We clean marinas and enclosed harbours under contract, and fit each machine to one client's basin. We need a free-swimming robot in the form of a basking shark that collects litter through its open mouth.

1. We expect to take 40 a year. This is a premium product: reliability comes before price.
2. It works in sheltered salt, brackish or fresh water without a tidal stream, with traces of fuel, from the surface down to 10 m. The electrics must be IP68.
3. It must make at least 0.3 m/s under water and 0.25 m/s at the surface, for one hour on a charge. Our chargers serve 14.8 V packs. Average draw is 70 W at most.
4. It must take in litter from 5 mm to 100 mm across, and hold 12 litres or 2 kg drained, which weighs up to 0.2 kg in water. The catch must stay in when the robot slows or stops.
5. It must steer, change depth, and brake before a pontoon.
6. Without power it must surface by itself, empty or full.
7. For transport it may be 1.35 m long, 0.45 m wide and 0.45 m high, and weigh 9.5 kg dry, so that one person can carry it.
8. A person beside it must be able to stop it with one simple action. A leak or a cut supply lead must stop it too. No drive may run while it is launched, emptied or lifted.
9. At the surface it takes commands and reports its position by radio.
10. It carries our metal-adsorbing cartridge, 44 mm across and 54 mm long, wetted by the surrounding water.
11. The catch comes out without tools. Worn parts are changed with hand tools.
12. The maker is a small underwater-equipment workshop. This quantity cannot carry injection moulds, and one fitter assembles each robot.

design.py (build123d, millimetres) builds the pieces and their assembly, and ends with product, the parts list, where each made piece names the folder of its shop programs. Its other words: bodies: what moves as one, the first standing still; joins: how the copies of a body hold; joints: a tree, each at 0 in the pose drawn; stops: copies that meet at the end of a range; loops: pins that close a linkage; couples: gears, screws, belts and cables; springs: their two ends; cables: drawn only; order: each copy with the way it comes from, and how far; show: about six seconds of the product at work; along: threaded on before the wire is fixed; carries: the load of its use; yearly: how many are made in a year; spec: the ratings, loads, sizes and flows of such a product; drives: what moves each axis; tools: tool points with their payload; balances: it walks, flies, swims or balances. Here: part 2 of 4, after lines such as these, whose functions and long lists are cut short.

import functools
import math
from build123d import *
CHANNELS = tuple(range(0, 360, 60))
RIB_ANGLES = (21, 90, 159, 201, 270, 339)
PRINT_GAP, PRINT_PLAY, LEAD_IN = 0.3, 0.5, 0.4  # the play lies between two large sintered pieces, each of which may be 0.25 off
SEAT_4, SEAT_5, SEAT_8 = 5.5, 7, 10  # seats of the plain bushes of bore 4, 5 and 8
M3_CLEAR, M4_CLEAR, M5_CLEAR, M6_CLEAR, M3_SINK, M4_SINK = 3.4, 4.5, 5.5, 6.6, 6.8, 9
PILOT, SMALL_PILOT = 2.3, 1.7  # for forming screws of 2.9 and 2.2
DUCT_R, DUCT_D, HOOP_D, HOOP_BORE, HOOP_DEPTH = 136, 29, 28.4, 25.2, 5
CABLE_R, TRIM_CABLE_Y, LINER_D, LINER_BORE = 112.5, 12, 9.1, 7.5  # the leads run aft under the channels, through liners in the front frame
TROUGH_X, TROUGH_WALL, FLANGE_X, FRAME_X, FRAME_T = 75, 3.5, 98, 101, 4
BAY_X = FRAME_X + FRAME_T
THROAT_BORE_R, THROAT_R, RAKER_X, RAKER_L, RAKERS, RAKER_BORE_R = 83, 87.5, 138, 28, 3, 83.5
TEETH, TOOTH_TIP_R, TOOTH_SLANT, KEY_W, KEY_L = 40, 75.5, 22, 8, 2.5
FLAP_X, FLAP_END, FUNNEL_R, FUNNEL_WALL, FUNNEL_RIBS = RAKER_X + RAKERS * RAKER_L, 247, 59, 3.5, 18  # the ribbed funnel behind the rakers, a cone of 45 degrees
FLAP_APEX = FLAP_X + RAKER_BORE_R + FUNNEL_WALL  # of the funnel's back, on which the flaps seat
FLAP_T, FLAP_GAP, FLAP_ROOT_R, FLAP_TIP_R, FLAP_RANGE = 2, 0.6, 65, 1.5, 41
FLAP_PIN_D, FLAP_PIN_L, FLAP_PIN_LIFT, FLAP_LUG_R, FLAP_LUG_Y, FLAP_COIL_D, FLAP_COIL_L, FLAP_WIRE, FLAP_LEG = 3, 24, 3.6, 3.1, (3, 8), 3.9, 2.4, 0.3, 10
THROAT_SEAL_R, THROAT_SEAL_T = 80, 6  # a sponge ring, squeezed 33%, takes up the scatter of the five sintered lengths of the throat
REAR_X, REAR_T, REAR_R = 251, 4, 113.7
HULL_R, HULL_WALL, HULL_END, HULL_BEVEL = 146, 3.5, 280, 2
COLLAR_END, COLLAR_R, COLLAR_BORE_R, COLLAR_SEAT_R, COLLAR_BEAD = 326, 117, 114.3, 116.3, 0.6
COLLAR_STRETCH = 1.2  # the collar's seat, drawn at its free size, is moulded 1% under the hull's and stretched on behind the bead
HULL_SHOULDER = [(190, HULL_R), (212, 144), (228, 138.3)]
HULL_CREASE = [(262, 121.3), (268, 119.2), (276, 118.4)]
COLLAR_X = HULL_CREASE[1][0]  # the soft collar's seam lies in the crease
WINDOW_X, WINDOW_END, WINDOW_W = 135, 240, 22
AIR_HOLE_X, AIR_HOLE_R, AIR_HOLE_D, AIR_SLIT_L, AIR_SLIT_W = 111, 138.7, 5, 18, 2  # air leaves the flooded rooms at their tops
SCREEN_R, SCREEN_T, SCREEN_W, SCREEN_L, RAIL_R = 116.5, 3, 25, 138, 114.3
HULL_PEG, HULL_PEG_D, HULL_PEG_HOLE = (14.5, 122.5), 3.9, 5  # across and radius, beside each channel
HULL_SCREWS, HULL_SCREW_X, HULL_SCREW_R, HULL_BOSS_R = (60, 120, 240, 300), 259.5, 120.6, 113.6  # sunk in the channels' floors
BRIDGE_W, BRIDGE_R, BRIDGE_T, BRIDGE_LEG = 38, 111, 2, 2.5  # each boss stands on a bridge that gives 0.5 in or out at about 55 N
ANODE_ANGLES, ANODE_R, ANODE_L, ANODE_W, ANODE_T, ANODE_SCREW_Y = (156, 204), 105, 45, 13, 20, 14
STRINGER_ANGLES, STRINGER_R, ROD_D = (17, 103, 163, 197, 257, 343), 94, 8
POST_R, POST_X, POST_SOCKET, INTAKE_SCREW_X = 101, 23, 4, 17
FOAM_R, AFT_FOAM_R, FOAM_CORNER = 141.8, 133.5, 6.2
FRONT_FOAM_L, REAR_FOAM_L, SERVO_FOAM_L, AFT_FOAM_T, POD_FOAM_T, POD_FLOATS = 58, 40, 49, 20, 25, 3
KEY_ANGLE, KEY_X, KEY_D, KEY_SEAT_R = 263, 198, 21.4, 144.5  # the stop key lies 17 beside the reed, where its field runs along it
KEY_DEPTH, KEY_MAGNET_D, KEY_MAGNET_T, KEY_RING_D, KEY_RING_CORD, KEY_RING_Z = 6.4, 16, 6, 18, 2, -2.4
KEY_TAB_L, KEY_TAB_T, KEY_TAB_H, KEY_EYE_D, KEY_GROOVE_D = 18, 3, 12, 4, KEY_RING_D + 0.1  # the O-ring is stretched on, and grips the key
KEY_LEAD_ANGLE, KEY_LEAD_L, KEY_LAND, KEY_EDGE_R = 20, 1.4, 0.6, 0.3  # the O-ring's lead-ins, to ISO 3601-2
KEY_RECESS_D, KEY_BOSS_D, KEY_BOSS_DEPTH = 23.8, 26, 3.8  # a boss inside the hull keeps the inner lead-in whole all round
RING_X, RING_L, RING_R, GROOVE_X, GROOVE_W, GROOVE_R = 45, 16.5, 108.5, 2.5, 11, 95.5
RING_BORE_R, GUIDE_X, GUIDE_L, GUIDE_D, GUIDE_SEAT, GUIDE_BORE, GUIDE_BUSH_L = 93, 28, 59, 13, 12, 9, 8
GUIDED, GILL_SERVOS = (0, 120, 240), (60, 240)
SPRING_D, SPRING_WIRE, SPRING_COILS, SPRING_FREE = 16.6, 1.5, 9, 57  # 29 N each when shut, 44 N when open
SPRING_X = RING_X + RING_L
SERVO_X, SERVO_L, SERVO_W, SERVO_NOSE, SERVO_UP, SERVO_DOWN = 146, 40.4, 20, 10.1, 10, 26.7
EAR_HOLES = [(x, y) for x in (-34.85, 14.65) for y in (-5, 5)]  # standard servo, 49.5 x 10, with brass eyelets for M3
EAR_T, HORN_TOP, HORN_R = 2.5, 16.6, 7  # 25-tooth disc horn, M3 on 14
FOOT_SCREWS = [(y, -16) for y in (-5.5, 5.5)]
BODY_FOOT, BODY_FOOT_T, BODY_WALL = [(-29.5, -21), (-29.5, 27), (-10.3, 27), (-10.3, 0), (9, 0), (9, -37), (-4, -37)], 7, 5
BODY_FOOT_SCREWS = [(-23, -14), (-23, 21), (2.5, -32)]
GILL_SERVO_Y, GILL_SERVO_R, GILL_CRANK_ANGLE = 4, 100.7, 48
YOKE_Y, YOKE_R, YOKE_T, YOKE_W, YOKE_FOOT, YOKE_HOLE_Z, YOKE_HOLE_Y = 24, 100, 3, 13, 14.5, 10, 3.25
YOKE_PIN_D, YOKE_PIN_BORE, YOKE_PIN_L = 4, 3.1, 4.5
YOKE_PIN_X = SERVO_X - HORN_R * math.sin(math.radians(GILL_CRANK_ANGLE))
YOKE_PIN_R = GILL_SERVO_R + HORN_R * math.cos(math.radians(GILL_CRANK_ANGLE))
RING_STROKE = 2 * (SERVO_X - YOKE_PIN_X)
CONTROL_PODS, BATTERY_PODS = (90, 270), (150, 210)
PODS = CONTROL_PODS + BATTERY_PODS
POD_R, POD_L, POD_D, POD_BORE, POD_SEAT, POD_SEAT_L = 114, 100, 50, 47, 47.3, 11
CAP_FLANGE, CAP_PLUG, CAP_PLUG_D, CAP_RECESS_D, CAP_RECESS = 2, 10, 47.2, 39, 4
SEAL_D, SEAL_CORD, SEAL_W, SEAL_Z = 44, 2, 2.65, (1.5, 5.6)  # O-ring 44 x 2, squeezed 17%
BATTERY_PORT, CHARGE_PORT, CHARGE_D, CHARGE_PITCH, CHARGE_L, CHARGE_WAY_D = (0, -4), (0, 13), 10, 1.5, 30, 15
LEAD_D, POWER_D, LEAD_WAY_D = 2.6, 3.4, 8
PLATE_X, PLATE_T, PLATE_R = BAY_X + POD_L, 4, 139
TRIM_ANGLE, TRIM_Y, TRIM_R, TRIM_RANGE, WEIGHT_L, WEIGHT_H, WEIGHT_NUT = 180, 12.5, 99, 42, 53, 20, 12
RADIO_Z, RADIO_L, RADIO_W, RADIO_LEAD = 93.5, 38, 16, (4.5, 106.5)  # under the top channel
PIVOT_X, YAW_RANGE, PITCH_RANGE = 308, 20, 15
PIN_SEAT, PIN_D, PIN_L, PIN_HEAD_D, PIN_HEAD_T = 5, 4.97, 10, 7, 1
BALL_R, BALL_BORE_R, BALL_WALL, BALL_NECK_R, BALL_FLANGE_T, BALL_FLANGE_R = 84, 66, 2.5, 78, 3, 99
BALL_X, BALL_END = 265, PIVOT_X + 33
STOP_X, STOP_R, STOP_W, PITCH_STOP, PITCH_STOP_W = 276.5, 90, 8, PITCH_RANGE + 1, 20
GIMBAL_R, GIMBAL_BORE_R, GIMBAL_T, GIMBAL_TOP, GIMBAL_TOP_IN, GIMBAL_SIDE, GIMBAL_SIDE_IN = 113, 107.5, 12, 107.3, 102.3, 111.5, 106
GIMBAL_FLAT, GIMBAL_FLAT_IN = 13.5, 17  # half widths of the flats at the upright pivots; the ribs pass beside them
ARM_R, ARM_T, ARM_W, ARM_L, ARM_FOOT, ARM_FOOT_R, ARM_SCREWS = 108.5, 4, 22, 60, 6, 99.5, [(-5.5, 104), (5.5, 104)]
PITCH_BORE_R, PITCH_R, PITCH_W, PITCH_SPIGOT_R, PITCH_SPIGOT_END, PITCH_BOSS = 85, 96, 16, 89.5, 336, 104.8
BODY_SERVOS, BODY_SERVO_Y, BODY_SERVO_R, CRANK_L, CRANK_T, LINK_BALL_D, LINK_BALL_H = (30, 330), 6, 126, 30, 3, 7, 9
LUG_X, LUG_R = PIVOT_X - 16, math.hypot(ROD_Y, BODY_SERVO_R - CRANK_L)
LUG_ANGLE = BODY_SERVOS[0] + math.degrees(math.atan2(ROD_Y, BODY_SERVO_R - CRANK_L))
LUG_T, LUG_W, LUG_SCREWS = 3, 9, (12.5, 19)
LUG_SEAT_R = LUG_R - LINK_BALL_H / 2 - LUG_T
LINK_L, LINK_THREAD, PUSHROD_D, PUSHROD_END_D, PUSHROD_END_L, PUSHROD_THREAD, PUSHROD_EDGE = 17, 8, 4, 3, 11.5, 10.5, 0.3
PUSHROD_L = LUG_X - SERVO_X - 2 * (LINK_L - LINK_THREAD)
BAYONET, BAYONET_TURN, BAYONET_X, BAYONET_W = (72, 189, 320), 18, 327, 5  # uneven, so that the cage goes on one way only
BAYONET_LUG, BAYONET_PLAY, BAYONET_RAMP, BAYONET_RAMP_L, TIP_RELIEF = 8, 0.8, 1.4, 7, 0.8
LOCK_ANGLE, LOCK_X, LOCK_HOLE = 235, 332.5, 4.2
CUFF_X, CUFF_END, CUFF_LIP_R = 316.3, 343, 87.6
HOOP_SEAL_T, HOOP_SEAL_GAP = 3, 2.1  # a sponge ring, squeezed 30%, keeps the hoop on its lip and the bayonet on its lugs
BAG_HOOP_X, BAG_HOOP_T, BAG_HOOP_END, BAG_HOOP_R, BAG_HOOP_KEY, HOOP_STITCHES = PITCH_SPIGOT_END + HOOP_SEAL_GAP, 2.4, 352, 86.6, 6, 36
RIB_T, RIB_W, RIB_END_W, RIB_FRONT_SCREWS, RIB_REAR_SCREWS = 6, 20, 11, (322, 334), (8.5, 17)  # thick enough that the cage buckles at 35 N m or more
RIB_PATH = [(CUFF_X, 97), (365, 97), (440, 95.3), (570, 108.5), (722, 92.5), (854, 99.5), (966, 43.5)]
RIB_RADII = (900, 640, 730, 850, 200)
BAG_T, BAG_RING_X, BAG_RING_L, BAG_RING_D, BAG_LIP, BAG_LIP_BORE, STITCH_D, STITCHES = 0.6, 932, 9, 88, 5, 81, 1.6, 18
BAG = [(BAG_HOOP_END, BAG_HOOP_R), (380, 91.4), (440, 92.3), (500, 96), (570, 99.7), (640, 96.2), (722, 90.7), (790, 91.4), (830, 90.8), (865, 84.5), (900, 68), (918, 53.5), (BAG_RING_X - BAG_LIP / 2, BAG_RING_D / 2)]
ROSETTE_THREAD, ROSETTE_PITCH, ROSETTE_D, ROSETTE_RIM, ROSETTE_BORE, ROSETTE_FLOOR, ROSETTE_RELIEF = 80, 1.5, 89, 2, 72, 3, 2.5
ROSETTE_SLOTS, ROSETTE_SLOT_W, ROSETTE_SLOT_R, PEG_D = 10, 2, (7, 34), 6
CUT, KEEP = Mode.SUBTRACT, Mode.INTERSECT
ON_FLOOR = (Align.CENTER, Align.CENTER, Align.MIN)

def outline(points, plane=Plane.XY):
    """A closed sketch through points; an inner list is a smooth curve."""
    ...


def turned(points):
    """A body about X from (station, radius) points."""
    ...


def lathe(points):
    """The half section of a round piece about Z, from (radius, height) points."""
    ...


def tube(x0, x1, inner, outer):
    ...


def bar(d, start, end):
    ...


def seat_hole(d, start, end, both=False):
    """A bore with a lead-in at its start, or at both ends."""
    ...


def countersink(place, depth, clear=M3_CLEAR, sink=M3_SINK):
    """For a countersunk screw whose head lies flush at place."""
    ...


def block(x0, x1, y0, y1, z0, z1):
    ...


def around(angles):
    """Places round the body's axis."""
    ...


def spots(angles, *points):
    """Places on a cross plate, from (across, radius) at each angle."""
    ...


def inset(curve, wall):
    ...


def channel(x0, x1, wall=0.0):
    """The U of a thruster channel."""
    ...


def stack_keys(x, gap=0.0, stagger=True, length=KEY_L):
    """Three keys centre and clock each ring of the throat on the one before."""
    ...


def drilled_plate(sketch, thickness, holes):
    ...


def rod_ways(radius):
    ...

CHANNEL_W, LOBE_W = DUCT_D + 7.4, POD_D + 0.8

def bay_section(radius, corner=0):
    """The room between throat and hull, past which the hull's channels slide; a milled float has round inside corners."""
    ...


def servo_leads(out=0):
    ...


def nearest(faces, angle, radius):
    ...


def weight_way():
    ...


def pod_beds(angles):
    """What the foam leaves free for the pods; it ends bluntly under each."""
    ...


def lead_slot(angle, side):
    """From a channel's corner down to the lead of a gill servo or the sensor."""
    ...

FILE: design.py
def sector(corner):
    """The foam round one channel: flat toward a stringer or a crank on one side, and bedded round a pod on the other."""
    with BuildSketch() as section:
        add(bay_section(FOAM_R, corner))
        add(pod_beds([30]), mode=CUT)
        with Locations(*spots([-30], (0, POD_R))):
            Rectangle(LOBE_W, 80, mode=CUT)
    return nearest(section.faces(), 0, 100)


def make_side_float():
    with BuildPart() as foam:
        with BuildSketch():
            add(sector(FOAM_CORNER))
            add(lead_slot(0, 1), mode=CUT)
            with Locations((53, 130)):  # clears the stop key and its boss
                Rectangle(22, 40, mode=CUT)
        extrude(amount=REAR_FOAM_L)
    return foam.part


def make_flank_float():
    with BuildPart() as foam:
        with BuildSketch():
            add(sector(FOAM_CORNER))
            with Locations((27, 84)):  # room for the sensor
                RectangleRounded(40, 40, FOAM_CORNER, mode=CUT)
        extrude(amount=FRONT_FOAM_L)
    return foam.part


def make_shoulder_float():
    with BuildPart() as foam:
        extrude(sector(FOAM_CORNER), FRONT_FOAM_L, dir=(0, 0, 1))
    return foam.part


def make_pod_float():
    with BuildPart() as foam:  # a saddle on the pod, which keeps it in its slots under the hull
        with BuildSketch():
            Circle(HULL_R - HULL_WALL - PRINT_GAP)
            with Locations((0, POD_R + 9)):
                Rectangle(POD_D, POD_D, align=(Align.CENTER, Align.MIN), mode=KEEP)
            with Locations((0, POD_R)):
                Circle(POD_D / 2 + 0.05, mode=CUT)
        extrude(amount=POD_FOAM_T)
    return foam.part


def make_corner_float():
    with BuildPart() as foam:  # beside a gill servo
        with BuildSketch():
            add(sector(0))
            with Locations((CHANNEL_W / 2, RAIL_R - 0.6)):
                Rectangle(50, 50, align=Align.MIN, mode=KEEP)
        extrude(amount=FRONT_FOAM_L)
    return foam.part


@functools.cache
def aft_section():
    """The foam behind the pod plate, where no cable runs."""
    with BuildSketch() as section:
        add(bay_section(AFT_FOAM_R))
        with Locations(*spots(STRINGER_ANGLES, (0, STRINGER_R - 4))):
            SlotCenterToCenter(8, ROD_D + 0.4, rotation=90, mode=CUT)
        with Locations(*spots(CHANNELS, (0, CABLE_R))):
            RectangleRounded(12, 8, 2, mode=CUT)
        with Locations(*spots(CONTROL_PODS, (0, POD_R))):
            Rectangle(LOBE_W, 80, mode=CUT)
        with Locations(*spots(CONTROL_PODS, (0, 88))):  # leads of the gill servos and the sensor
            RectangleRounded(80, 28, 4, mode=CUT)
        with Locations(*rod_ways(100.5)):
            RectangleRounded(20, 31, 6, mode=CUT)
        with Locations(*servo_leads(1)):
            RectangleRounded(12, 14, 4, mode=CUT)
        with Locations(RADIO_LEAD):
            RectangleRounded(LEAD_WAY_D, LEAD_WAY_D + 2, 2, mode=CUT)
        add(weight_way(), mode=CUT)
        with Locations(*spots([TRIM_ANGLE], (0, STRINGER_R))):
            Rectangle(64, 30, mode=CUT)
        with Locations(*spots(BATTERY_PODS, (0, POD_R + 12))):
            RectangleRounded(17, 44, 6, mode=CUT)
    return section.sketch


def aft_float(angle):
    with BuildPart() as foam:
        extrude(nearest(aft_section().faces(), angle, 92), AFT_FOAM_T, dir=(0, 0, 1))
    return foam.part


def make_upper_float():
    return aft_float(0)


def make_lower_float():
    return aft_float(135)


def lane_float(angle):
    with BuildPart() as foam:  # under the leads that run round the throat
        with BuildSketch(mode=Mode.PRIVATE) as section:
            add(aft_section())
            Circle(LANE_R - 4, mode=KEEP)
            with Locations(*spots(CONTROL_PODS, (0, POD_R))):
                Rectangle(80, 80, mode=CUT)
            with Locations((0, 110)):
                Rectangle(80, 16, mode=CUT)  # clears the arm's screws and the radio's lead
            with Locations(*spots(BATTERY_PODS, (0, 110))):
                Rectangle(70, 12, mode=CUT)  # clears the packs' leads
            with Locations(*rod_ways(96)):
                Rectangle(26, 40, mode=CUT)  # clears the rear ball links and their nuts
        extrude(nearest(section.faces(), angle, 92), AFT_FOAM_T, dir=(0, 0, 1))
    return foam.part


def make_crown_float():
    return lane_float(0)


def make_keel_float():
    return lane_float(135)


def key_hole():
    """The O-ring passes a short land between two cones with rounded edges, and rests on the inner one."""
    r, recess, slope, land_end = KEY_D / 2, KEY_RECESS_D / 2, math.tan(math.radians(KEY_LEAD_ANGLE)), KEY_LEAD_L + KEY_LAND
    way = [(r + KEY_LEAD_L * slope, 0), (r, -KEY_LEAD_L), (r, -land_end), (r + (KEY_BOSS_DEPTH - land_end) * slope, -KEY_BOSS_DEPTH)]
    with BuildPart() as tool:
        with BuildSketch(Plane.XZ) as section:
            Polygon((0, 5), (0, -KEY_DEPTH), (recess, -KEY_DEPTH), (recess, -KEY_BOSS_DEPTH), *way[::-1], (recess, 0), (recess, 5), align=None)
            fillet([v for v in section.vertices() if 0 < v.X < recess - KEY_EDGE_R], KEY_EDGE_R)
        revolve(axis=Axis.Z)
    return tool.part


def channel_bevel():
    """The bevelled border of a channel, which follows the hull's shoulder and runs out ahead of its crease."""
    (x0, r0), (x1, r1), half = HULL_SHOULDER[-1], HULL_CREASE[0], DUCT_D / 2 - 0.2
    cone = [(x, r0 + (r1 - r0) * (x - x0) / (x1 - x0) + lift) for x, lift in ((250, 0), (255, 2 * HULL_BEVEL))]
    with BuildPart() as border:
        for x, r in [(BAY_X - 1, HULL_R), *HULL_SHOULDER, *cone]:
            low = math.sqrt(r**2 - half**2) - HULL_BEVEL
            with BuildSketch(Plane.YZ.offset(x)):
                Polygon((-half, low), (half, low), (half + 3 * HULL_BEVEL, low + 3 * HULL_BEVEL), (-half - 3 * HULL_BEVEL, low + 3 * HULL_BEVEL), align=None)
        loft(ruled=True)
    return border.part


COLLAR_SEAT = [(COLLAR_X, COLLAR_SEAT_R), (HULL_END - 4, COLLAR_SEAT_R), (HULL_END - 3.7, COLLAR_SEAT_R + COLLAR_BEAD), (HULL_END - 2.5, COLLAR_SEAT_R + COLLAR_BEAD), (HULL_END, COLLAR_SEAT_R - 0.5)]


def make_hull():
    with BuildPart() as hull:
        revolve(outline([(BAY_X, 0), (BAY_X, HULL_R), HULL_SHOULDER, HULL_CREASE[:2], *COLLAR_SEAT, (HULL_END, 0)]), Axis.X)
        revolve(outline([(BAY_X, 0), (BAY_X, HULL_R - HULL_WALL), inset(HULL_SHOULDER, HULL_WALL), (COLLAR_X, COLLAR_BORE_R), (HULL_END, COLLAR_BORE_R), (HULL_END, 0)]), Axis.X, mode=CUT)
        with BuildPart(mode=Mode.PRIVATE) as walls:
            with around(CHANNELS):
                add(block(BAY_X, COLLAR_X - 1, -DUCT_D / 2 - 3, DUCT_D / 2 + 3, RAIL_R, 150))
            add(turned([(BAY_X, 0), (BAY_X, HULL_R - 1.5), inset(HULL_SHOULDER, 1.5), (COLLAR_X, COLLAR_R), (COLLAR_X, 0)]), mode=KEEP)
        add(walls.part)
        pod_top, rail = POD_R + POD_D / 2 + PRINT_GAP, BAY_X + CAP_FLANGE + POD_FLOATS * POD_FOAM_T + 2
        with around(PODS):  # short rails hold the pods' rear ends
            add(extrude(outline([(rail, HULL_R - 3), (rail + 6, pod_top), (PLATE_X - 6, pod_top), (PLATE_X - 6, HULL_R - 3)], Plane.XZ), 3, both=True, mode=Mode.PRIVATE))
        with around(CHANNELS):  # pointed pegs, with 0.55 of play all round
            add(Pos(BAY_X, *HULL_PEG) * turned([(-3.5, 0), (-3.5, 1), (-2, HULL_PEG_D / 2), (1, HULL_PEG_D / 2), (1, 0)]))
        with around(HULL_SCREWS):  # pads on the throat ball's bosses
            add(extrude(outline([(HULL_SCREW_X - 4.4, RAIL_R + 1), (HULL_SCREW_X - 2.8, HULL_BOSS_R), (HULL_SCREW_X + 5, HULL_BOSS_R), (HULL_SCREW_X + 5, RAIL_R + 1)], Plane.XZ), 6, both=True, mode=Mode.PRIVATE))
        with around(CHANNELS):
            add(channel(BAY_X - 1, COLLAR_X), mode=CUT)
            add(channel_bevel(), mode=CUT)
            add(block(WINDOW_X, WINDOW_END, -WINDOW_W / 2, WINDOW_W / 2, 110, DUCT_R), mode=CUT)
            add(block(BAY_X - 1, BAY_X + SCREEN_L + PRINT_GAP, -WINDOW_W / 2, WINDOW_W / 2, 110, SCREEN_R), mode=CUT)
            add(block(BAY_X - 1, BAY_X + SCREEN_L + PRINT_GAP, -SCREEN_W / 2 - PRINT_GAP, SCREEN_W / 2 + PRINT_GAP, SCREEN_R - 0.1, SCREEN_R + SCREEN_T + 0.2), mode=CUT)
        with around(HULL_SCREWS):
            add(countersink(Pos(HULL_SCREW_X, 0, HULL_SCREW_R), 10, M4_CLEAR, M4_SINK), mode=CUT)
            add(bar(M4_SINK + PRINT_GAP, (HULL_SCREW_X, 0, HULL_SCREW_R), (HULL_SCREW_X, 0, HULL_R)), mode=CUT)
        add(bar(AIR_HOLE_D, *[(AIR_HOLE_X, s * CHANNEL_W / 2, AIR_HOLE_R) for s in (-1, 1)]), mode=CUT)  # vents the two upper lobes into the top channel, under the panels
        with around(BATTERY_PODS):  # the charger's plug goes in here
            add(bar(CHARGE_WAY_D, (PORT_X, 0, POD_R + CHARGE_PORT[1]), (275, 0, POD_R + CHARGE_PORT[1])), mode=CUT)
        with around([KEY_ANGLE]):  # the stop key's hole has a lead-in on both sides
            add(bar(KEY_BOSS_D, (KEY_X, 0, KEY_SEAT_R - KEY_BOSS_DEPTH), (KEY_X, 0, KEY_SEAT_R - KEY_LEAD_L)))
            add(Pos(KEY_X, 0, KEY_SEAT_R) * key_hole(), mode=CUT)
    return hull.part


COLLAR_INSIDE = [(r, x - COLLAR_X) for x, r in [*inset(COLLAR_SEAT, COLLAR_STRETCH), (HULL_END, COLLAR_BORE_R), (COLLAR_END - 4, COLLAR_BORE_R)]]


def make_collar():
    outside = [(COLLAR_END, COLLAR_BORE_R + 1), (COLLAR_END, COLLAR_R - 0.8), (COLLAR_END - 1, COLLAR_R), *HULL_CREASE[:0:-1]]
    with BuildPart() as collar:  # silicone of 50 Shore A: its rim folds away from a finger, and the hard hull stays 16 from the ribs at full yaw
        revolve(lathe(COLLAR_INSIDE + [(r, x - COLLAR_X) for x, r in outside]), Axis.Z)
    return collar.part


def make_anode():
    with BuildPart() as anode:
        Box(ANODE_L, ANODE_W, ANODE_T, align=ON_FLOOR)
        chamfer(anode.edges().filter_by(Axis.Z), 1)
        with Locations((-ANODE_SCREW_Y, 0), (ANODE_SCREW_Y, 0)):
            Hole(M4_CLEAR / 2)
    return anode.part


def make_gill_screen():
    with BuildPart() as screen:
        with BuildSketch():
            with Locations((SCREEN_L / 2, 0)):
                RectangleRounded(SCREEN_L, SCREEN_W, 1)
            with Locations(*[(x, 0) for x in range(WINDOW_X - BAY_X, WINDOW_END - BAY_X - 10, 12)]):
                add(outline([(0, 0), (9, 9.5), (11.8, 9.5), (2.8, 0), (11.8, -9.5), (9, -9.5)]), mode=CUT)  # chevron slits, 2 mm
        extrude(amount=SCREEN_T)
    return screen.part


def make_stop_key():
    r, pocket, roof = KEY_D / 2 - 0.2, KEY_MAGNET_D / 2 + 0.1, KEY_MAGNET_T - KEY_DEPTH
    low, high = KEY_RING_Z - SEAL_W / 2, KEY_RING_Z + SEAL_W / 2
    groove = [(r, low), (KEY_GROOVE_D / 2, low), (KEY_GROOVE_D / 2, high), (r, high)]
    with BuildPart() as key:  # its soft O-ring, squeezed 17% on the way and 13% at rest, catches behind the hull's wall and pulls out at about 25 N
        revolve(lathe([(0, roof), (pocket, roof), (pocket, -KEY_DEPTH), (r - LEAD_IN, -KEY_DEPTH), (r, LEAD_IN - KEY_DEPTH), *groove, (r, 0), (r + 1.1, 0), (r + 1.1, 1.5), (0, 1.5)]), Axis.Z)
        with BuildSketch(Plane.XZ) as tab:  # a tab to pinch, with an eye for a lanyard
            Rectangle(KEY_TAB_L, KEY_TAB_H, align=(Align.CENTER, Align.MIN))
            fillet(tab.vertices().group_by(Axis.Y)[-1], 5)
            with Locations((0, KEY_TAB_H - KEY_EYE_D - 1)):
                Circle(KEY_EYE_D / 2, mode=CUT)
        extrude(amount=KEY_TAB_T / 2, both=True)
    return key.part


# ================================================================ throat
def make_raker_ring():
    with BuildPart(mode=Mode.PRIVATE) as tooth:
        with BuildSketch(Plane.XY.offset(RAKER_BORE_R + 0.6)):
            add(outline([(-12, -0.6), (-12, 0.6), (8, 3.4), (12, 0.6), (12, -0.6), (8, -3.4)]))
        with BuildSketch(Plane.XY.offset(TOOTH_TIP_R)):
            add(outline([(9, -0.3), (9, 0.3), (11, 0.6), (12, 0.3), (12, -0.3), (11, -0.6)]))
        loft(ruled=True)
    with BuildPart() as ring:
        add(tube(0, RAKER_L, RAKER_BORE_R, THROAT_R))
        with Locations(*[Rot(k * 360 / TEETH, 0, 0) * Pos(RAKER_L / 2 + 1.5, 0, 0) * Rot(0, 0, TOOTH_SLANT) for k in range(TEETH)]):
            add(tooth.part)
        with Locations(*[Rot((k + 0.5) * 360 / TEETH, 0, 0) * Pos(RAKER_L / 2 + 0.5, 0, 0) * Rot(0, 0, TOOTH_SLANT) for k in range(TEETH)]):
            add(block(-9, 9, -1, 1, RAKER_BORE_R - 1, THROAT_R + 1), mode=CUT)  # gill slits
        add(stack_keys(RAKER_L))
        add(stack_keys(0, 0.15, stagger=False), mode=CUT)
    return ring.part


FLAP_TURN = RAKERS * 180 / TEETH  # of the last raker ring's keys
# A flap's hinge. X runs down the seat toward the flap's tip, and Z stands off the seat
FLAP_HINGE = Pos(FLAP_APEX - FLAP_ROOT_R, 0, FLAP_ROOT_R) * Rot(0, 45, 0) * Pos(0, 0, FLAP_PIN_LIFT)
FLAP_SIDES = Plane(FLAP_HINGE * Rot(90, 0, 0))

def make_flap_ring():
    lip, cheek = FLAP_APEX - FUNNEL_R, (FLAP_LUG_Y[1] + 0.4, FLAP_PIN_L / 2)
    with BuildPart() as ring:
        revolve(outline([(FLAP_X, RAKER_BORE_R), (lip - FUNNEL_WALL, FUNNEL_R), (lip, FUNNEL_R), (FLAP_X + FUNNEL_WALL, RAKER_BORE_R), (FLAP_END, RAKER_BORE_R), (FLAP_END, THROAT_R), (FLAP_X, THROAT_R)]), Axis.X)
        with around([(k + 0.5) * 360 / FUNNEL_RIBS for k in range(FUNNEL_RIBS)]):
            add(extrude(outline([(FLAP_X + 2, RAKER_BORE_R - 1), (FLAP_X + 2, RAKER_BORE_R - 4), (lip - FUNNEL_WALL - 3.5, FUNNEL_R + 1.5), (lip - FUNNEL_WALL - 0.5, FUNNEL_R + 1.5)], Plane.XZ), 1.5, both=True, mode=Mode.PRIVATE))
        with BuildPart(mode=Mode.PRIVATE) as cheeks:  # behind the funnel, out of the litter's way
            with BuildSketch(FLAP_SIDES):
                Circle(FLAP_LUG_R + 0.3)
                add(outline([(2.5, -FLAP_PIN_LIFT - 1.5), (2.5, 0), (-1.5, 3), (-12, -FLAP_PIN_LIFT - 1.5)]))
                Circle(FLAP_PIN_D / 2 + 0.1, mode=CUT)
            extrude(amount=cheek[1], both=True)
            add(block(FLAP_X, FLAP_APEX, -cheek[0], cheek[0], 0, THROAT_R), mode=CUT)
        with around(CHANNELS):
            add(cheeks.part)
        with around(STRINGER_ANGLES[::5]):  # the pocket behind the funnel vents under the upper spacers, where the foam is open
            add(block(FLAP_X + FUNNEL_WALL + 1, FLAP_X + FUNNEL_WALL + 1 + AIR_SLIT_L, -AIR_SLIT_W / 2, AIR_SLIT_W / 2, RAKER_BORE_R - 0.5, THROAT_R + 1), mode=CUT)
        with around([FLAP_TURN]):
            add(stack_keys(FLAP_END, stagger=False, length=REAR_X - FLAP_END + KEY_L))
            add(stack_keys(FLAP_X, 0.15, stagger=False), mode=CUT)
    return ring.part


def make_flap():
    half, face, slant = 30, FLAP_APEX + 0.05, FLAP_T / math.sqrt(2)
    with BuildPart() as flap:  # six stiff flaps make a cone that points aft: the inflow swings them open, and the catch presses them on the funnel's back
        section = outline([(face - FLAP_ROOT_R, FLAP_ROOT_R), (face - FLAP_TIP_R, FLAP_TIP_R), (face - FLAP_TIP_R + 2 * slant, FLAP_TIP_R), (face - FLAP_ROOT_R + slant, FLAP_ROOT_R + slant)])
        revolve(section.rotate(Axis.X, 90 - half), Axis.X, 2 * half)
        with around((-half, half)):
            add(block(FLAP_X, face + FLAP_T, -FLAP_GAP / 2, FLAP_GAP / 2, 0, THROAT_R), mode=CUT)
        add(FLAP_HINGE * block(-5, FLAP_LUG_R + 1.2, -FLAP_PIN_L / 2 - 0.4, FLAP_PIN_L / 2 + 0.4, -8, 5), mode=CUT)  # room for the cheeks and the spring
        with BuildPart(mode=Mode.PRIVATE) as lugs:
            with BuildSketch(FLAP_SIDES):
                Circle(FLAP_LUG_R)
                add(outline([(0, -FLAP_LUG_R), (16, -FLAP_LUG_R), (16, -2.2), (0.9, FLAP_LUG_R - 0.2)]))
                Circle(FLAP_PIN_D / 2 + 0.2, mode=CUT)
            extrude(amount=FLAP_LUG_Y[1], both=True)
            add(block(FLAP_X, FLAP_APEX, -FLAP_LUG_Y[0], FLAP_LUG_Y[0], 0, THROAT_R), mode=CUT)
        add(lugs.part)
    return flap.part


FLAP_LEGS = [(s * FLAP_LEG, s * (FLAP_COIL_L - FLAP_WIRE) / 2, lift + FLAP_WIRE / 2 - FLAP_PIN_LIFT) for s, lift in ((-1, 0), (1, FLAP_T + 0.05))]  # tips, on the funnel and on the flap


def make_flap_spring():
    with BuildPart() as spring:  # wound up 100 degrees: 1.5 N mm shut and 2.2 open, against 5.7 of the inflow at cruise
        add(bar(FLAP_COIL_D + FLAP_WIRE, (0, -FLAP_COIL_L / 2, 0), (0, FLAP_COIL_L / 2, 0)))
        for tip in FLAP_LEGS:
            add(bar(FLAP_WIRE - 0.02, (0, tip[1], 0), tip))
        add(bar(FLAP_COIL_D - FLAP_WIRE, (0, -FLAP_COIL_L, 0), (0, FLAP_COIL_L, 0)), mode=CUT)
    return spring.part


def make_throat_seal():
    with BuildPart() as seal:  # soft EPDM sponge, drawn at its free thickness
        with BuildSketch():
            Circle(THROAT_R)
            Circle(THROAT_SEAL_R, mode=CUT)
            with Locations(*spots(GUIDED, (0, THROAT_R))):
                Rectangle(KEY_W + 0.6, 7.4, mode=CUT)
        extrude(amount=THROAT_SEAL_T)
    return seal.part


def make_throat_ball():
    flange, back, over = REAR_X + REAR_T, HULL_SCREW_X + 4.5, BALL_NECK_R + PRINT_PLAY
    with BuildPart() as ball:  # the throat's end; the ball's round face is a float on it
        revolve(outline([(REAR_X, THROAT_BORE_R - 1), (REAR_X, THROAT_R - 0.8), (REAR_X + 0.6, THROAT_R - 0.2), (flange, THROAT_R - 0.2), (flange, BALL_FLANGE_R), (flange + BALL_FLANGE_T, BALL_FLANGE_R),
                         (flange + BALL_FLANGE_T, BALL_R), (BALL_X, BALL_NECK_R), (BALL_X, BALL_BORE_R + BALL_WALL), (BALL_END - 1, BALL_BORE_R + BALL_WALL), (BALL_END, BALL_BORE_R + BALL_WALL - 1),
                         (BALL_END, BALL_BORE_R), (BALL_X - 2, BALL_BORE_R)]), Axis.X)
        with BuildPart(mode=Mode.PRIVATE) as bridge:  # carries a boss for a screw of the hull, with an insert M4
            extrude(outline([(flange, 88), (flange, BRIDGE_R), (back, BRIDGE_R), (back, 100), (flange + BALL_FLANGE_T, 88)], Plane.XZ), BRIDGE_W / 2, both=True)
            add(block(flange - 1, back + 1, BRIDGE_LEG - BRIDGE_W / 2, BRIDGE_W / 2 - BRIDGE_LEG, 80, BRIDGE_R - BRIDGE_T), mode=CUT)
            extrude(outline([(flange, HULL_BOSS_R - 11), (flange, HULL_BOSS_R), (back - 1.5, HULL_BOSS_R), (back, HULL_BOSS_R - 1), (back, HULL_BOSS_R - 11)], Plane.XZ), 5, both=True)
            add(bar(5, (HULL_SCREW_X, 0, HULL_BOSS_R), (HULL_SCREW_X, 0, HULL_BOSS_R - 11)), mode=CUT)
        with around(HULL_SCREWS):
            add(bridge.part)
        with around((180 - LUG_ANGLE, 180 + LUG_ANGLE)):  # the pitch ring meets these stops with a crank at 60 degrees
            add(block(flange + 2, STOP_X, -STOP_W / 2, STOP_W / 2, over, STOP_R))
        tilt = math.radians(PITCH_STOP)
        face = [(PIVOT_X - PITCH_W / 2 / math.cos(tilt) - r * math.tan(tilt), r) for r in (over, STOP_R + 1)]
        with around((0, 180)):  # its face lies flat on these at the ends of pitch, while the ribs still clear the gimbal ring
            add(extrude(outline([(flange + 2, over), *face, (flange + 2, BALL_FLANGE_R - 1)], Plane.XZ), PITCH_STOP_W / 2, both=True, mode=Mode.PRIVATE))
        with around(ANODE_ANGLES):
            add(block(flange, flange + BALL_FLANGE_T, -ANODE_L / 2, ANODE_L / 2, ANODE_R - ANODE_W / 2 - PRINT_GAP, ANODE_R), mode=CUT)
        with around(STRINGER_ANGLES):
            add(bar(M5_CLEAR, (flange, 0, STRINGER_R), (flange + 5, 0, STRINGER_R)), mode=CUT)
        with around((LUG_ANGLE, -LUG_ANGLE)):  # ways for the ball links; the lug plates stop on the cone behind them
            add(block(REAR_X + 2, flange + 5, -12, 12, 85, 105), mode=CUT)
        with around([FLAP_TURN]):
            add(stack_keys(REAR_X, 0.15, stagger=False, length=KEY_L + 1), mode=CUT)
    return ball.part


BALL_SEAT_R, BALL_NECK_X = BALL_BORE_R + BALL_WALL + PRINT_GAP, PIVOT_X - math.sqrt(BALL_R**2 - BALL_NECK_R**2)


def make_ball_float():
    with BuildPart() as foam:  # keeps the throat closed inside the swinging pitch ring, 1 clear of it
        with BuildSketch(Plane.XZ):
            with Locations((0, PIVOT_X - BALL_X)):
                Circle(BALL_R)
            Rectangle(BALL_NECK_R, BALL_NECK_X - BALL_X, align=Align.MIN)
            with Locations((BALL_SEAT_R, 0)):
                Rectangle(BALL_R, BALL_END - BALL_X, align=Align.MIN, mode=KEEP)
        revolve(axis=Axis.Z)
    return foam.part


# ================================================================ rods and tubes
ROD_TAP, ROD_DRILL, EDGE = 11, 14, 0.4


def tapped_rod(d, length, thread, core):
    with BuildPart() as rod:
        Cylinder(d / 2, length, align=ON_FLOOR)
        chamfer(rod.edges().filter_by(GeomType.CIRCLE), EDGE)
        with Locations(Rot(180, 0, 0), Pos(0, 0, length)):
            CounterBoreHole(core / 2, thread / 2, ROD_TAP, ROD_DRILL)
    return rod.part


def make_stringer():
    return tapped_rod(ROD_D, POD_L, 5, 4.2)


SPACER_L, SPACER_BORE, SPIGOT_D, POST_L = REAR_X - PLATE_X, 5.2, 6.8, FRAME_X - POST_X


def sleeve(d, bore, length, edge=EDGE):
    with BuildPart() as piece:
        Cylinder(d / 2, length, align=ON_FLOOR)
        chamfer(piece.edges().filter_by(GeomType.CIRCLE), edge)
        if bore:
            Cylinder(bore / 2, length, align=ON_FLOOR, mode=CUT)
    return piece.part


SPACER = [(SPIGOT_D / 2 - 0.2, 0), (SPIGOT_D / 2, 0.2), (SPIGOT_D / 2, PLATE_T), (ROD_D / 2, PLATE_T), (ROD_D / 2, SPACER_L - EDGE), (ROD_D / 2 - EDGE, SPACER_L)]


def make_spacer():
    with BuildPart() as spacer:  # its spigot passes the pod plate, so that the tie rod clamps metal on metal
        revolve(lathe([(SPACER_BORE / 2, 0), *SPACER, (SPACER_BORE / 2, SPACER_L)]), Axis.Z)
    return spacer.part


POST_D, TRIM_ROD_D, TRIM_ROD_L = ROD_D - 0.15, 4.95, REAR_X + REAR_T - FRAME_X


def make_guide_post():
    return tapped_rod(POST_D, POST_L, 4, 3.3)


GUIDE_STEP = SPRING_X - GUIDE_X
GUIDE = [(GUIDE_SEAT / 2 - EDGE, 0), (GUIDE_SEAT / 2 - 0.015, EDGE), (GUIDE_SEAT / 2 - 0.015, GUIDE_STEP), (GUIDE_D / 2, GUIDE_STEP), (GUIDE_D / 2, GUIDE_L - EDGE), (GUIDE_D / 2 - EDGE, GUIDE_L)]
GUIDE_MOUTH = [(SEAT_8 / 2 + 0.3, 0), (SEAT_8 / 2, 0.3), (SEAT_8 / 2, GUIDE_BUSH_L), (GUIDE_BORE / 2, GUIDE_BUSH_L)]


def make_guide_tube():
    with BuildPart() as guide:  # bushes over a length of 59 keep the ring from cocking under a one-sided pull
        revolve(lathe([*GUIDE_MOUTH[::-1], *GUIDE, *[(r, GUIDE_L - z) for r, z in GUIDE_MOUTH]]), Axis.Z)
    return guide.part


PIVOT_PIN = [(PIN_D / 2 - EDGE, -PIN_L), (PIN_D / 2, EDGE - PIN_L), (PIN_D / 2, 0), (PIN_HEAD_D / 2, 0), (PIN_HEAD_D / 2, PIN_HEAD_T)]


def make_pivot_pin():
    with BuildPart() as pin:  # slips in by hand, with retaining compound
        revolve(lathe([(0, -PIN_L), *PIVOT_PIN, (0, PIN_HEAD_T)]), Axis.Z)
    return pin.part


def make_yoke_pin():
    return sleeve(YOKE_PIN_D, YOKE_PIN_BORE, YOKE_PIN_L, 0.1)


def make_trim_rod():
    return sleeve(TRIM_ROD_D, 0, TRIM_ROD_L)


PUSHROD_END = [(PUSHROD_END_D / 2 - PUSHROD_EDGE, 0), (PUSHROD_END_D / 2, PUSHROD_EDGE), (PUSHROD_END_D / 2, PUSHROD_END_L), (PUSHROD_D / 2, PUSHROD_END_L + (PUSHROD_D - PUSHROD_END_D) / 2)]


def make_pushrod():
    with BuildPart() as rod:  # M3 at each end for a ball link, and thicker between them against buckling
        revolve(lathe([(0, 0), *PUSHROD_END, *[(r, PUSHROD_L - z) for r, z in PUSHROD_END[::-1]], (0, PUSHROD_L)]), Axis.Z)
    return rod.part


# ================================================================ gill drive
RING_OUTSIDE = [(RING_R - EDGE, 0), (RING_R, EDGE), (RING_R, GROOVE_X), (GROOVE_R, GROOVE_X), (GROOVE_R, GROOVE_X + GROOVE_W), (RING_R, GROOVE_X + GROOVE_W), (RING_R, RING_L)]
RING_INSIDE = [(RING_BORE_R, RING_L), (RING_BORE_R, EDGE), (RING_BORE_R + EDGE, 0)]
RING_SEATS, RING_WAYS, RING_WAY_D = spots(GUIDED, (0, POST_R)), spots([a for a in CHANNELS if a not in GUIDED], (0, POST_R)), 10
RING_TAPS = spots(GILL_SERVOS, *[(YOKE_Y - YOKE_HOLE_Z, YOKE_R + s * YOKE_HOLE_Y) for s in (-1, 1)])


def make_slide_ring():
    with BuildPart() as ring:
        revolve(lathe(RING_OUTSIDE + RING_INSIDE), Axis.Z)
        with Locations(*RING_SEATS):
            add(seat_hole(GUIDE_SEAT, (0, 0, RING_L), (0, 0, 0)), mode=CUT)
        with Locations(*RING_WAYS):
            Hole(RING_WAY_D / 2)
        with Locations((0, 0, RING_L)), Locations(*RING_TAPS):
            Hole(1.5, RING_L - GROOVE_X - GROOVE_W)  # M3
    return ring.part


YOKE_SLOT_X, YOKE_SLOT_W, YOKE_HOLE_D = YOKE_PIN_X - RING_X - RING_L, YOKE_PIN_D + 0.2, 3.2


def yoke_arm(start):
    """The flat arm. The servo's pin pulls on the rear wall of its window and returns freely, so that only the springs shut the panels."""
    low, high, free = YOKE_PIN_R - YOKE_R, GILL_SERVO_R + HORN_R - YOKE_R, YOKE_SLOT_X - RING_STROKE
    with BuildSketch() as arm:
        add(outline([(start, -YOKE_W / 2), (YOKE_SLOT_X + 6, -YOKE_W / 2), (YOKE_SLOT_X + 6, 12.4), (free - 6, 12.4), (free - 12, YOKE_W / 2), (start, YOKE_W / 2)]))
        fillet(arm.vertices().group_by(Axis.X)[-1], 3)
        with Locations(((free + YOKE_SLOT_X) / 2, (low + high) / 2)):
            RectangleRounded(RING_STROKE + YOKE_SLOT_W, high - low + 0.4 + YOKE_SLOT_W, YOKE_PIN_D / 2, mode=CUT)
        with Locations((free / 2 + 2, 0)):
            SlotOverall(free - 24, 5, mode=CUT)
    return arm.sketch


def make_yoke():
    with BuildPart() as yoke:
        extrude(yoke_arm(2 * YOKE_T), YOKE_T, dir=(0, 0, 1))
        with BuildSketch(Plane.XZ):
            with Locations((2 * YOKE_T, 2 * YOKE_T)):
                Circle(2 * YOKE_T)
                Circle(YOKE_T, mode=CUT)
            Rectangle(2 * YOKE_T, 2 * YOKE_T, align=Align.MIN, mode=KEEP)
            with Locations((0, 2 * YOKE_T)):
                Rectangle(YOKE_T, YOKE_FOOT - 2 * YOKE_T, align=Align.MIN)
        extrude(amount=YOKE_W / 2, both=True)
        for y in (-YOKE_HOLE_Y, YOKE_HOLE_Y):
            add(bar(YOKE_HOLE_D, (0, y, YOKE_HOLE_Z), (YOKE_T, y, YOKE_HOLE_Z)), mode=CUT)
    return yoke.part


def make_gill_spring():
    with BuildPart() as spring:
        Cylinder(SPRING_D / 2, FLANGE_X - SPRING_X, align=ON_FLOOR)
        Cylinder(SPRING_D / 2 - SPRING_WIRE, FLANGE_X - SPRING_X, align=ON_FLOOR, mode=CUT)
    return spring.part


CRADLE_FRONT, CRADLE_TAIL, CRADLE_END, CRADLE_DEPTH = BAY_X - SERVO_X, SERVO_NOSE - SERVO_L - 0.25, 18, 25


def cradle(inboard=0.0):
    """Two seats for a standard servo's ears, joined by a wall."""
    half = SERVO_W / 2
    with BuildPart() as seats:
        add(block(CRADLE_FRONT, CRADLE_TAIL, -half - inboard, half, -CRADLE_DEPTH, 0))
        add(block(SERVO_NOSE + 0.25, CRADLE_END, -half - inboard, half, -9, 0))
        add(block(CRADLE_FRONT, CRADLE_END, half - 1, half + 2.3, -CRADLE_DEPTH, 0))
        add(block(CRADLE_TAIL, SERVO_NOSE + 0.25, -half, half + 0.2, -30, 1), mode=CUT)
    return seats.part


def ear_pilots():
    return [bar(PILOT, (x, y, 0), (x, y, -9)) for x, y in EAR_HOLES]


def make_servo_bracket():
    with BuildPart() as bracket:  # for a gill servo, whose pull presses it on the frame
        add(cradle())
        add(ear_pilots(), mode=CUT)
        for y, z in FOOT_SCREWS:
            add(bar(PILOT, (CRADLE_FRONT, y, z), (CRADLE_TAIL, y, z)), mode=CUT)
    return bracket.part


def make_left_bracket():
    wall, sole = SERVO_W / 2 + PRINT_GAP, CRADLE_FRONT + BODY_FOOT_T
    with BuildPart() as bracket:  # a closed box on a wide foot: the pushrod pulls in line with one of its three screws M4, at 160 N rated and 670 N at most
        add(cradle(PRINT_GAP))
        extrude(outline([(CRADLE_FRONT, -CRADLE_DEPTH), (CRADLE_END, -CRADLE_DEPTH), (CRADLE_END, 0), (sole, HORN_TOP - 1.5), (CRADLE_FRONT, HORN_TOP - 1.5)], Plane.XZ.offset(wall)), BODY_WALL, dir=(0, -1, 0))
        extrude(outline(BODY_FOOT, Plane.YZ.offset(CRADLE_FRONT)), BODY_FOOT_T, dir=(1, 0, 0))
        add(ear_pilots(), mode=CUT)
        for y, z in BODY_FOOT_SCREWS:
            add(bar(M4_CLEAR, (CRADLE_FRONT, y, z), (sole, y, z)), mode=CUT)
    return bracket.part


def make_right_bracket():
    with BuildPart() as bracket:
        add(mirror(make_left_bracket(), Plane.XZ, mode=Mode.PRIVATE))
    return bracket.part


def make_servo_case():
    middle = SERVO_NOSE - SERVO_L / 2
    with BuildPart() as case:
        with Locations((middle, 0, -SERVO_DOWN)):
            Box(SERVO_L, SERVO_W, SERVO_UP + SERVO_DOWN, align=ON_FLOOR)
        fillet(case.edges().filter_by(Axis.Z), 1)
        with BuildSketch():
            with Locations((middle, 0)):
                RectangleRounded(54.5, SERVO_W, 1.6)
            with Locations(*EAR_HOLES):
                Circle(1.6, mode=CUT)
        extrude(amount=EAR_T)
        add(bar(13, (0, 0, SERVO_UP), (0, 0, SERVO_UP + 1.6)))
        add(bar(6, (0, 0, SERVO_UP - 5), (0, 0, SERVO_UP + 2)), mode=CUT)
    return case.part


HORN_HOLES = [(HORN_R, 0), (0, HORN_R), (-HORN_R, 0), (0, -HORN_R)]


def make_servo_output():
    with BuildPart() as output:
        revolve(lathe([(0, SERVO_UP - 4.9), (2.95, SERVO_UP - 4.9), (2.95, SERVO_UP + 1.7), (4.5, SERVO_UP + 1.7), (4.5, HORN_TOP - 3.5), (10, HORN_TOP - 3.5), (10, HORN_TOP), (0, HORN_TOP)]), Axis.Z)
        with Locations(*[(x, y, HORN_TOP) for x, y in HORN_HOLES]):
            Hole(1.5, 3.5)
    return output.part


# ================================================================ gimbal
@functools.cache
def crank_cut():
    with BuildSketch() as plan:
        with Locations(((CRANK_L - HORN_R) / 2, 0)):
            SlotCenterToCenter(CRANK_L + HORN_R, 9)
    return plan.sketch


def crank_holes():
    return [(3.1, 0, [Pos(-HORN_R, 0), Pos(HORN_R, 0)]), (3, 3, [Pos(CRANK_L, 0)])]


def make_crank():
    return drilled_plate(crank_cut(), CRANK_T, crank_holes())


@functools.cache
def lug_cut():
    with BuildSketch() as plan:
        with Locations((LUG_SCREWS[-1] / 2, 0)):
            SlotCenterToCenter(LUG_SCREWS[-1], LUG_W)
    return plan.sketch


def lug_holes():
    return [(3.1, 0, [Pos(x, 0) for x in LUG_SCREWS]), (3, 3, [Pos(0, 0)])]


def make_lug_plate():
    return drilled_plate(lug_cut(), LUG_T, lug_holes())


def make_link_ball():
    with BuildPart() as ball:
        Sphere(LINK_BALL_D / 2)
        Cylinder(2.1, LINK_BALL_H)
        Cylinder(1.53, LINK_BALL_H, mode=CUT)
    return ball.part


def make_link_socket():
    with BuildPart() as socket:
        Cylinder(5.3, 3.4)
        add(block(0, 8, -2.5, 2.5, -1.7, 1.7))
        add(bar(5.4, (7, 0, 0), (LINK_L, 0, 0)))
        Sphere(LINK_BALL_D / 2 + 0.03, mode=CUT)
        add(bar(3, (LINK_L - LINK_THREAD - 1, 0, 0), (LINK_L, 0, 0)), mode=CUT)
    return socket.part


def make_gimbal_arm():
    with BuildPart() as arm:
        extrude(outline([(0, ARM_FOOT_R - ARM_R), (ARM_FOOT, ARM_FOOT_R - ARM_R), (ARM_FOOT, 0), (ARM_L, 0), (ARM_L, ARM_T), (0, ARM_T)], Plane.XZ), ARM_W / 2, both=True)
        for y, z in ARM_SCREWS:
            add(bar(M4_CLEAR, (0, y, z - ARM_R), (ARM_FOOT, y, z - ARM_R)), mode=CUT)
        with Locations((PIVOT_X - REAR_X - REAR_T, 0, 0)):
            add(seat_hole(PIN_SEAT, (0, 0, ARM_T), (0, 0, 0)), mode=CUT)
    return arm.part


@functools.cache
def gimbal_cut():
    with BuildSketch() as bore:
        Circle(GIMBAL_BORE_R)
        Rectangle(2 * GIMBAL_SIDE_IN, 2 * GIMBAL_R, mode=KEEP)
        with PolarLocations(0, 2):
            add(outline([(-GIMBAL_FLAT_IN, GIMBAL_TOP_IN), (GIMBAL_FLAT_IN, GIMBAL_TOP_IN), (GIMBAL_FLAT_IN + 28, GIMBAL_TOP_IN + 10), (-GIMBAL_FLAT_IN - 28, GIMBAL_TOP_IN + 10)]), mode=CUT)
    with BuildSketch() as ring:
        Circle(GIMBAL_R)
        Rectangle(2 * GIMBAL_SIDE, 3 * GIMBAL_R, mode=KEEP)
        with PolarLocations(0, 2):
            add(outline([(-GIMBAL_FLAT, GIMBAL_TOP), (GIMBAL_FLAT, GIMBAL_TOP), (GIMBAL_FLAT + 8, GIMBAL_TOP + 6), (-GIMBAL_FLAT - 8, GIMBAL_TOP + 6)]), mode=CUT)
        add(bore.sketch, mode=CUT)
    return ring.sketch


def make_gimbal_ring():
    with BuildPart() as ring:
        extrude(gimbal_cut(), GIMBAL_T, dir=(0, 0, 1))
        with Locations((0, 0, GIMBAL_T / 2)):
            add(seat_hole(SEAT_5, (0, -GIMBAL_TOP, 0), (0, GIMBAL_TOP, 0), both=True), mode=CUT)
            add(seat_hole(PIN_SEAT, (-GIMBAL_SIDE, 0, 0), (GIMBAL_SIDE, 0, 0), both=True), mode=CUT)
    return ring.part


def make_pitch_ring():
    front, back, lug = PIVOT_X - PITCH_W / 2, CUFF_X - BAYONET_PLAY, BAYONET_LUG / 2
    with BuildPart() as ring:
        revolve(outline([(front, PITCH_BORE_R + 2.6), (front, PITCH_R), (back, PITCH_R), (back, PITCH_SPIGOT_R), (PITCH_SPIGOT_END - 1, PITCH_SPIGOT_R), (PITCH_SPIGOT_END, PITCH_SPIGOT_R - 1), (PITCH_SPIGOT_END, PITCH_BORE_R), (front + 5, PITCH_BORE_R)]), Axis.X)
        with around((90, 270)):
            add(bar(14, (PIVOT_X, 0, PITCH_R - 3), (PIVOT_X, 0, PITCH_BOSS)))
        with BuildPart(mode=Mode.PRIVATE) as catch:
            add(block(BAYONET_X, BAYONET_X + BAYONET_W, -lug, lug, PITCH_SPIGOT_R - 1, PITCH_R - 1))
            chamfer(catch.edges().filter_by(Axis.Z), 1)
        with around(BAYONET):
            add(catch.part)
        relief = outline([(back, PITCH_SPIGOT_R - TIP_RELIEF), (PITCH_SPIGOT_END, PITCH_SPIGOT_R - TIP_RELIEF), (PITCH_SPIGOT_END, PITCH_R), (back, PITCH_R)], Plane.XZ)
        with around([a - 3 for a in RIB_ANGLES]):  # the tips of the ribs' screws pass here, 1.3 clear
            add(revolve(relief, Axis.X, BAYONET_TURN + 6, mode=Mode.PRIVATE), mode=CUT)
        with around((90, 270)):
            add(seat_hole(SEAT_5, (PIVOT_X, 0, PITCH_BOSS), (PIVOT_X, 0, PITCH_BORE_R - 1)), mode=CUT)
        with around((LUG_ANGLE, -LUG_ANGLE)):  # beds of the lug plates, with two inserts each
            add(block(front - 1, back, -LUG_W / 2 - 0.2, LUG_W / 2 + 0.2, LUG_SEAT_R, PITCH_R + 1), mode=CUT)
            for x in LUG_SCREWS:
                add(bar(4, (LUG_X + x, 0, 80), (LUG_X + x, 0, LUG_SEAT_R)), mode=CUT)
        with around([LOCK_ANGLE]):
            add(bar(LOCK_HOLE, (LOCK_X, 0, 80), (LOCK_X, 0, 95)), mode=CUT)  # takes the tip of the lock screw
    return ring.part


# ================================================================ cage, bag and tail
def make_cuff_ring():
    bore, lip, back, way = PITCH_SPIGOT_R + PRINT_PLAY, BAG_HOOP_X + BAG_HOOP_T, BAYONET_X + BAYONET_W + BAYONET_PLAY, BAYONET_LUG / 2 + BAYONET_PLAY
    with BuildPart() as ring:  # the cage's mouth, with the bayonet, and a lip on which the bag's hoop lies
        revolve(outline([(CUFF_X, bore + 0.8), (CUFF_X, PITCH_R), (CUFF_END - 6, PITCH_R), (CUFF_END, PITCH_R - 1.8), (CUFF_END, CUFF_LIP_R), (lip, CUFF_LIP_R), (lip, bore), (CUFF_X + 0.8, bore)]), Axis.X)
        add(block(lip, CUFF_END, -BAG_HOOP_KEY / 2 - PRINT_GAP, BAG_HOOP_KEY / 2 + PRINT_GAP, 80, bore), mode=CUT)
        with around(RIB_ANGLES):
            add(block(CUFF_X, CUFF_END, -RIB_W / 2 - PRINT_GAP, RIB_W / 2 + PRINT_GAP, RIB_PATH[0][1] - RIB_T / 2, PITCH_R + 1), mode=CUT)
            for x in RIB_FRONT_SCREWS:
                add(bar(4, (x, 0, 85), (x, 0, 100)), mode=CUT)
        track = revolve(outline([(BAYONET_X, 85), (back, 85), (back, 100), (BAYONET_X, 100)], Plane.XZ), Axis.X, BAYONET_TURN, mode=Mode.PRIVATE)
        with around([a - BAYONET_TURN for a in BAYONET]):
            add(track, mode=CUT)
            entry = [(CUFF_X - 1, way + 2), (CUFF_X + 1, way), (back, way), (back, -way - BAYONET_RAMP_L), (BAYONET_X, -way - BAYONET_RAMP_L), (BAYONET_X - BAYONET_RAMP, -way), (CUFF_X + 1, -way), (CUFF_X - 1, -way - 2)]
            add(extrude(outline(entry, Plane.XY.offset(85)), 15, dir=(0, 0, 1), mode=Mode.PRIVATE), mode=CUT)  # a ramp draws the cage on against the sponge ring
        with around(BAYONET):
            add(block(BAYONET_X, back, -BAYONET_LUG / 2 - PRINT_GAP, way, 85, 100), mode=CUT)
        with around([LOCK_ANGLE]):  # the lock screw stays in its insert when it is backed off
            add(bar(4, (LOCK_X, 0, 85), (LOCK_X, 0, 100)), mode=CUT)
    return ring.part


def make_bag_hoop():
    flange = BAG_HOOP_X + BAG_HOOP_T
    with BuildPart() as hoop:  # the bag is sewn to it, and draws out of the cage with it
        revolve(outline([(BAG_HOOP_X, PITCH_BORE_R), (BAG_HOOP_X, PITCH_SPIGOT_R), (flange, PITCH_SPIGOT_R), (flange, BAG_HOOP_R), (BAG_HOOP_END, BAG_HOOP_R), (BAG_HOOP_END, PITCH_BORE_R)]), Axis.X)
        add(block(flange - 1, CUFF_END - 1, -BAG_HOOP_KEY / 2, BAG_HOOP_KEY / 2, BAG_HOOP_R - 1, PITCH_SPIGOT_R - PRINT_GAP))
        with around([(k + 0.5) * 360 / HOOP_STITCHES for k in range(HOOP_STITCHES)]):
            add(bar(STITCH_D, (BAG_HOOP_END - 4, 0, 80), (BAG_HOOP_END - 4, 0, 90)), mode=CUT)  # stitch holes
    return hoop.part


def make_hoop_seal():
    with BuildPart() as seal:  # soft EPDM sponge, drawn at its free thickness
        Cylinder(PITCH_SPIGOT_R, HOOP_SEAL_T, align=ON_FLOOR)
        Hole(PITCH_BORE_R)
    return seal.part


def rib_legs():
    """Slope and length of each leg of the rib's middle line."""
    return [(math.degrees(math.atan2(r1 - r0, x1 - x0)), math.hypot(x1 - x0, r1 - r0)) for (x0, r0), (x1, r1) in zip(RIB_PATH, RIB_PATH[1:])]


def rib_bends():
    """Angle, middle radius and tangent length of each wave."""
    turns = [b[0] - a[0] for a, b in zip(rib_legs(), rib_legs()[1:])]
    return [(t, r, r * math.tan(math.radians(abs(t)) / 2)) for t, r in zip(turns, RIB_RADII)]


RIB_TIP = Pos(RIB_PATH[-1][0], 0, RIB_PATH[-1][1]) * Rot(0, -rib_legs()[-1][0], 0)  # X along the last leg, Z outward
RIB_TAPER = rib_legs()[-1][1] - rib_bends()[-1][2] - 2
RIB_SCREWS = [Pos(x, 0, RIB_PATH[0][1] + RIB_T / 2) for x in RIB_FRONT_SCREWS] + [RIB_TIP * Pos(-s, 0, RIB_T / 2) for s in RIB_REAR_SCREWS]


def rib_side(offset):
    """Corners of one face of the rib, as (start, end, signed radius) of each wave between its two ends."""
    def point(k, slope, along):
        a = math.radians(slope)
        return RIB_PATH[k][0] + along * math.cos(a) - offset * math.sin(a), RIB_PATH[k][1] + along * math.sin(a) + offset * math.cos(a)
    slopes = [s for s, _ in rib_legs()]
    waves = [(point(k + 1, slopes[k], -t), point(k + 1, slopes[k + 1], t), offset - math.copysign(r, turn)) for k, (turn, r, t) in enumerate(rib_bends())]
    return point(0, slopes[0], 0), waves, point(len(RIB_PATH) - 1, slopes[-1], 0)


def make_rib():
    with BuildPart() as rib:
        with BuildSketch(Plane.XZ):
            with BuildLine():
                sides = [rib_side(s * RIB_T / 2) for s in (1, -1)]
                for last, waves, end in sides:
                    for a, b, radius in waves:
                        Line(last, a)
                        RadiusArc(a, b, radius)
                        last = b
                    Line(last, end)
                for k in (0, 2):
                    Line(sides[0][k], sides[1][k])
            make_face()
        extrude(amount=RIB_W / 2, both=True)
        for s in (-1, 1):
            extrude(outline([(-RIB_TAPER, s * RIB_W / 2), (0, s * RIB_END_W / 2), (1, s * RIB_END_W / 2), (1, s * RIB_W), (-RIB_TAPER, s * RIB_W)], Plane(RIB_TIP)), RIB_T, both=True, mode=CUT)
        add([countersink(place, RIB_T + 1) for place in RIB_SCREWS], mode=CUT)
    return rib.part

def bag_form(t=0.0, past=0.0):
    """The line of the bag's inside, or so far outside it, from seam to seam."""
    return [(CUFF_END - past, BAG_HOOP_R + t), inset(BAG, -t), (BAG_RING_X + BAG_RING_L + past, BAG_RING_D / 2 + t)]


def make_bag_half():
    with BuildPart() as half:
        first, curve, last = bag_form(BAG_T)
        revolve(outline([*bag_form(), last, curve[::-1], first]), Axis.X, 180)
    return half.part


def make_bag_ring():
    with BuildPart() as ring:
        revolve(lathe([(BAG_LIP_BORE / 2, -BAG_LIP), (BAG_RING_D / 2, -BAG_LIP), (BAG_RING_D / 2, BAG_RING_L), (ROSETTE_THREAD / 2, BAG_RING_L), (ROSETTE_THREAD / 2, 0), (BAG_LIP_BORE / 2, 0)]), Axis.Z)  # M80 x 1.5
        with Locations((0, 0, -BAG_LIP / 2)), PolarLocations(0, STITCHES):
            add(bar(STITCH_D, (ROSETTE_THREAD / 2, 0, 0), (BAG_RING_D / 2 + 1, 0, 0)), mode=CUT)  # stitch holes
    return ring.part


ROSETTE_L = BAG_RING_L + ROSETTE_RIM
ROSETTE_RELIEF_D, PEG_HOLE = ROSETTE_THREAD - 2, PEG_D + PRINT_GAP


def make_rosette():
    with BuildPart() as cap:
        revolve(lathe([(PEG_HOLE / 2, ROSETTE_L - ROSETTE_FLOOR), (ROSETTE_BORE / 2, ROSETTE_L - ROSETTE_FLOOR), (ROSETTE_BORE / 2, 0), (ROSETTE_THREAD / 2 - 1, 0), (ROSETTE_THREAD / 2, 1), (ROSETTE_THREAD / 2, BAG_RING_L - ROSETTE_RELIEF),
                       (ROSETTE_RELIEF_D / 2, BAG_RING_L - ROSETTE_RELIEF), (ROSETTE_RELIEF_D / 2, BAG_RING_L), (ROSETTE_D / 2, BAG_RING_L), (ROSETTE_D / 2, ROSETTE_L), (PEG_HOLE / 2, ROSETTE_L)]), Axis.Z)
        with BuildSketch():
            with PolarLocations(sum(ROSETTE_SLOT_R) / 2, ROSETTE_SLOTS):
                SlotCenterToCenter(ROSETTE_SLOT_R[1] - ROSETTE_SLOT_R[0], ROSETTE_SLOT_W)
        extrude(amount=ROSETTE_L, mode=CUT)
    return cap.part
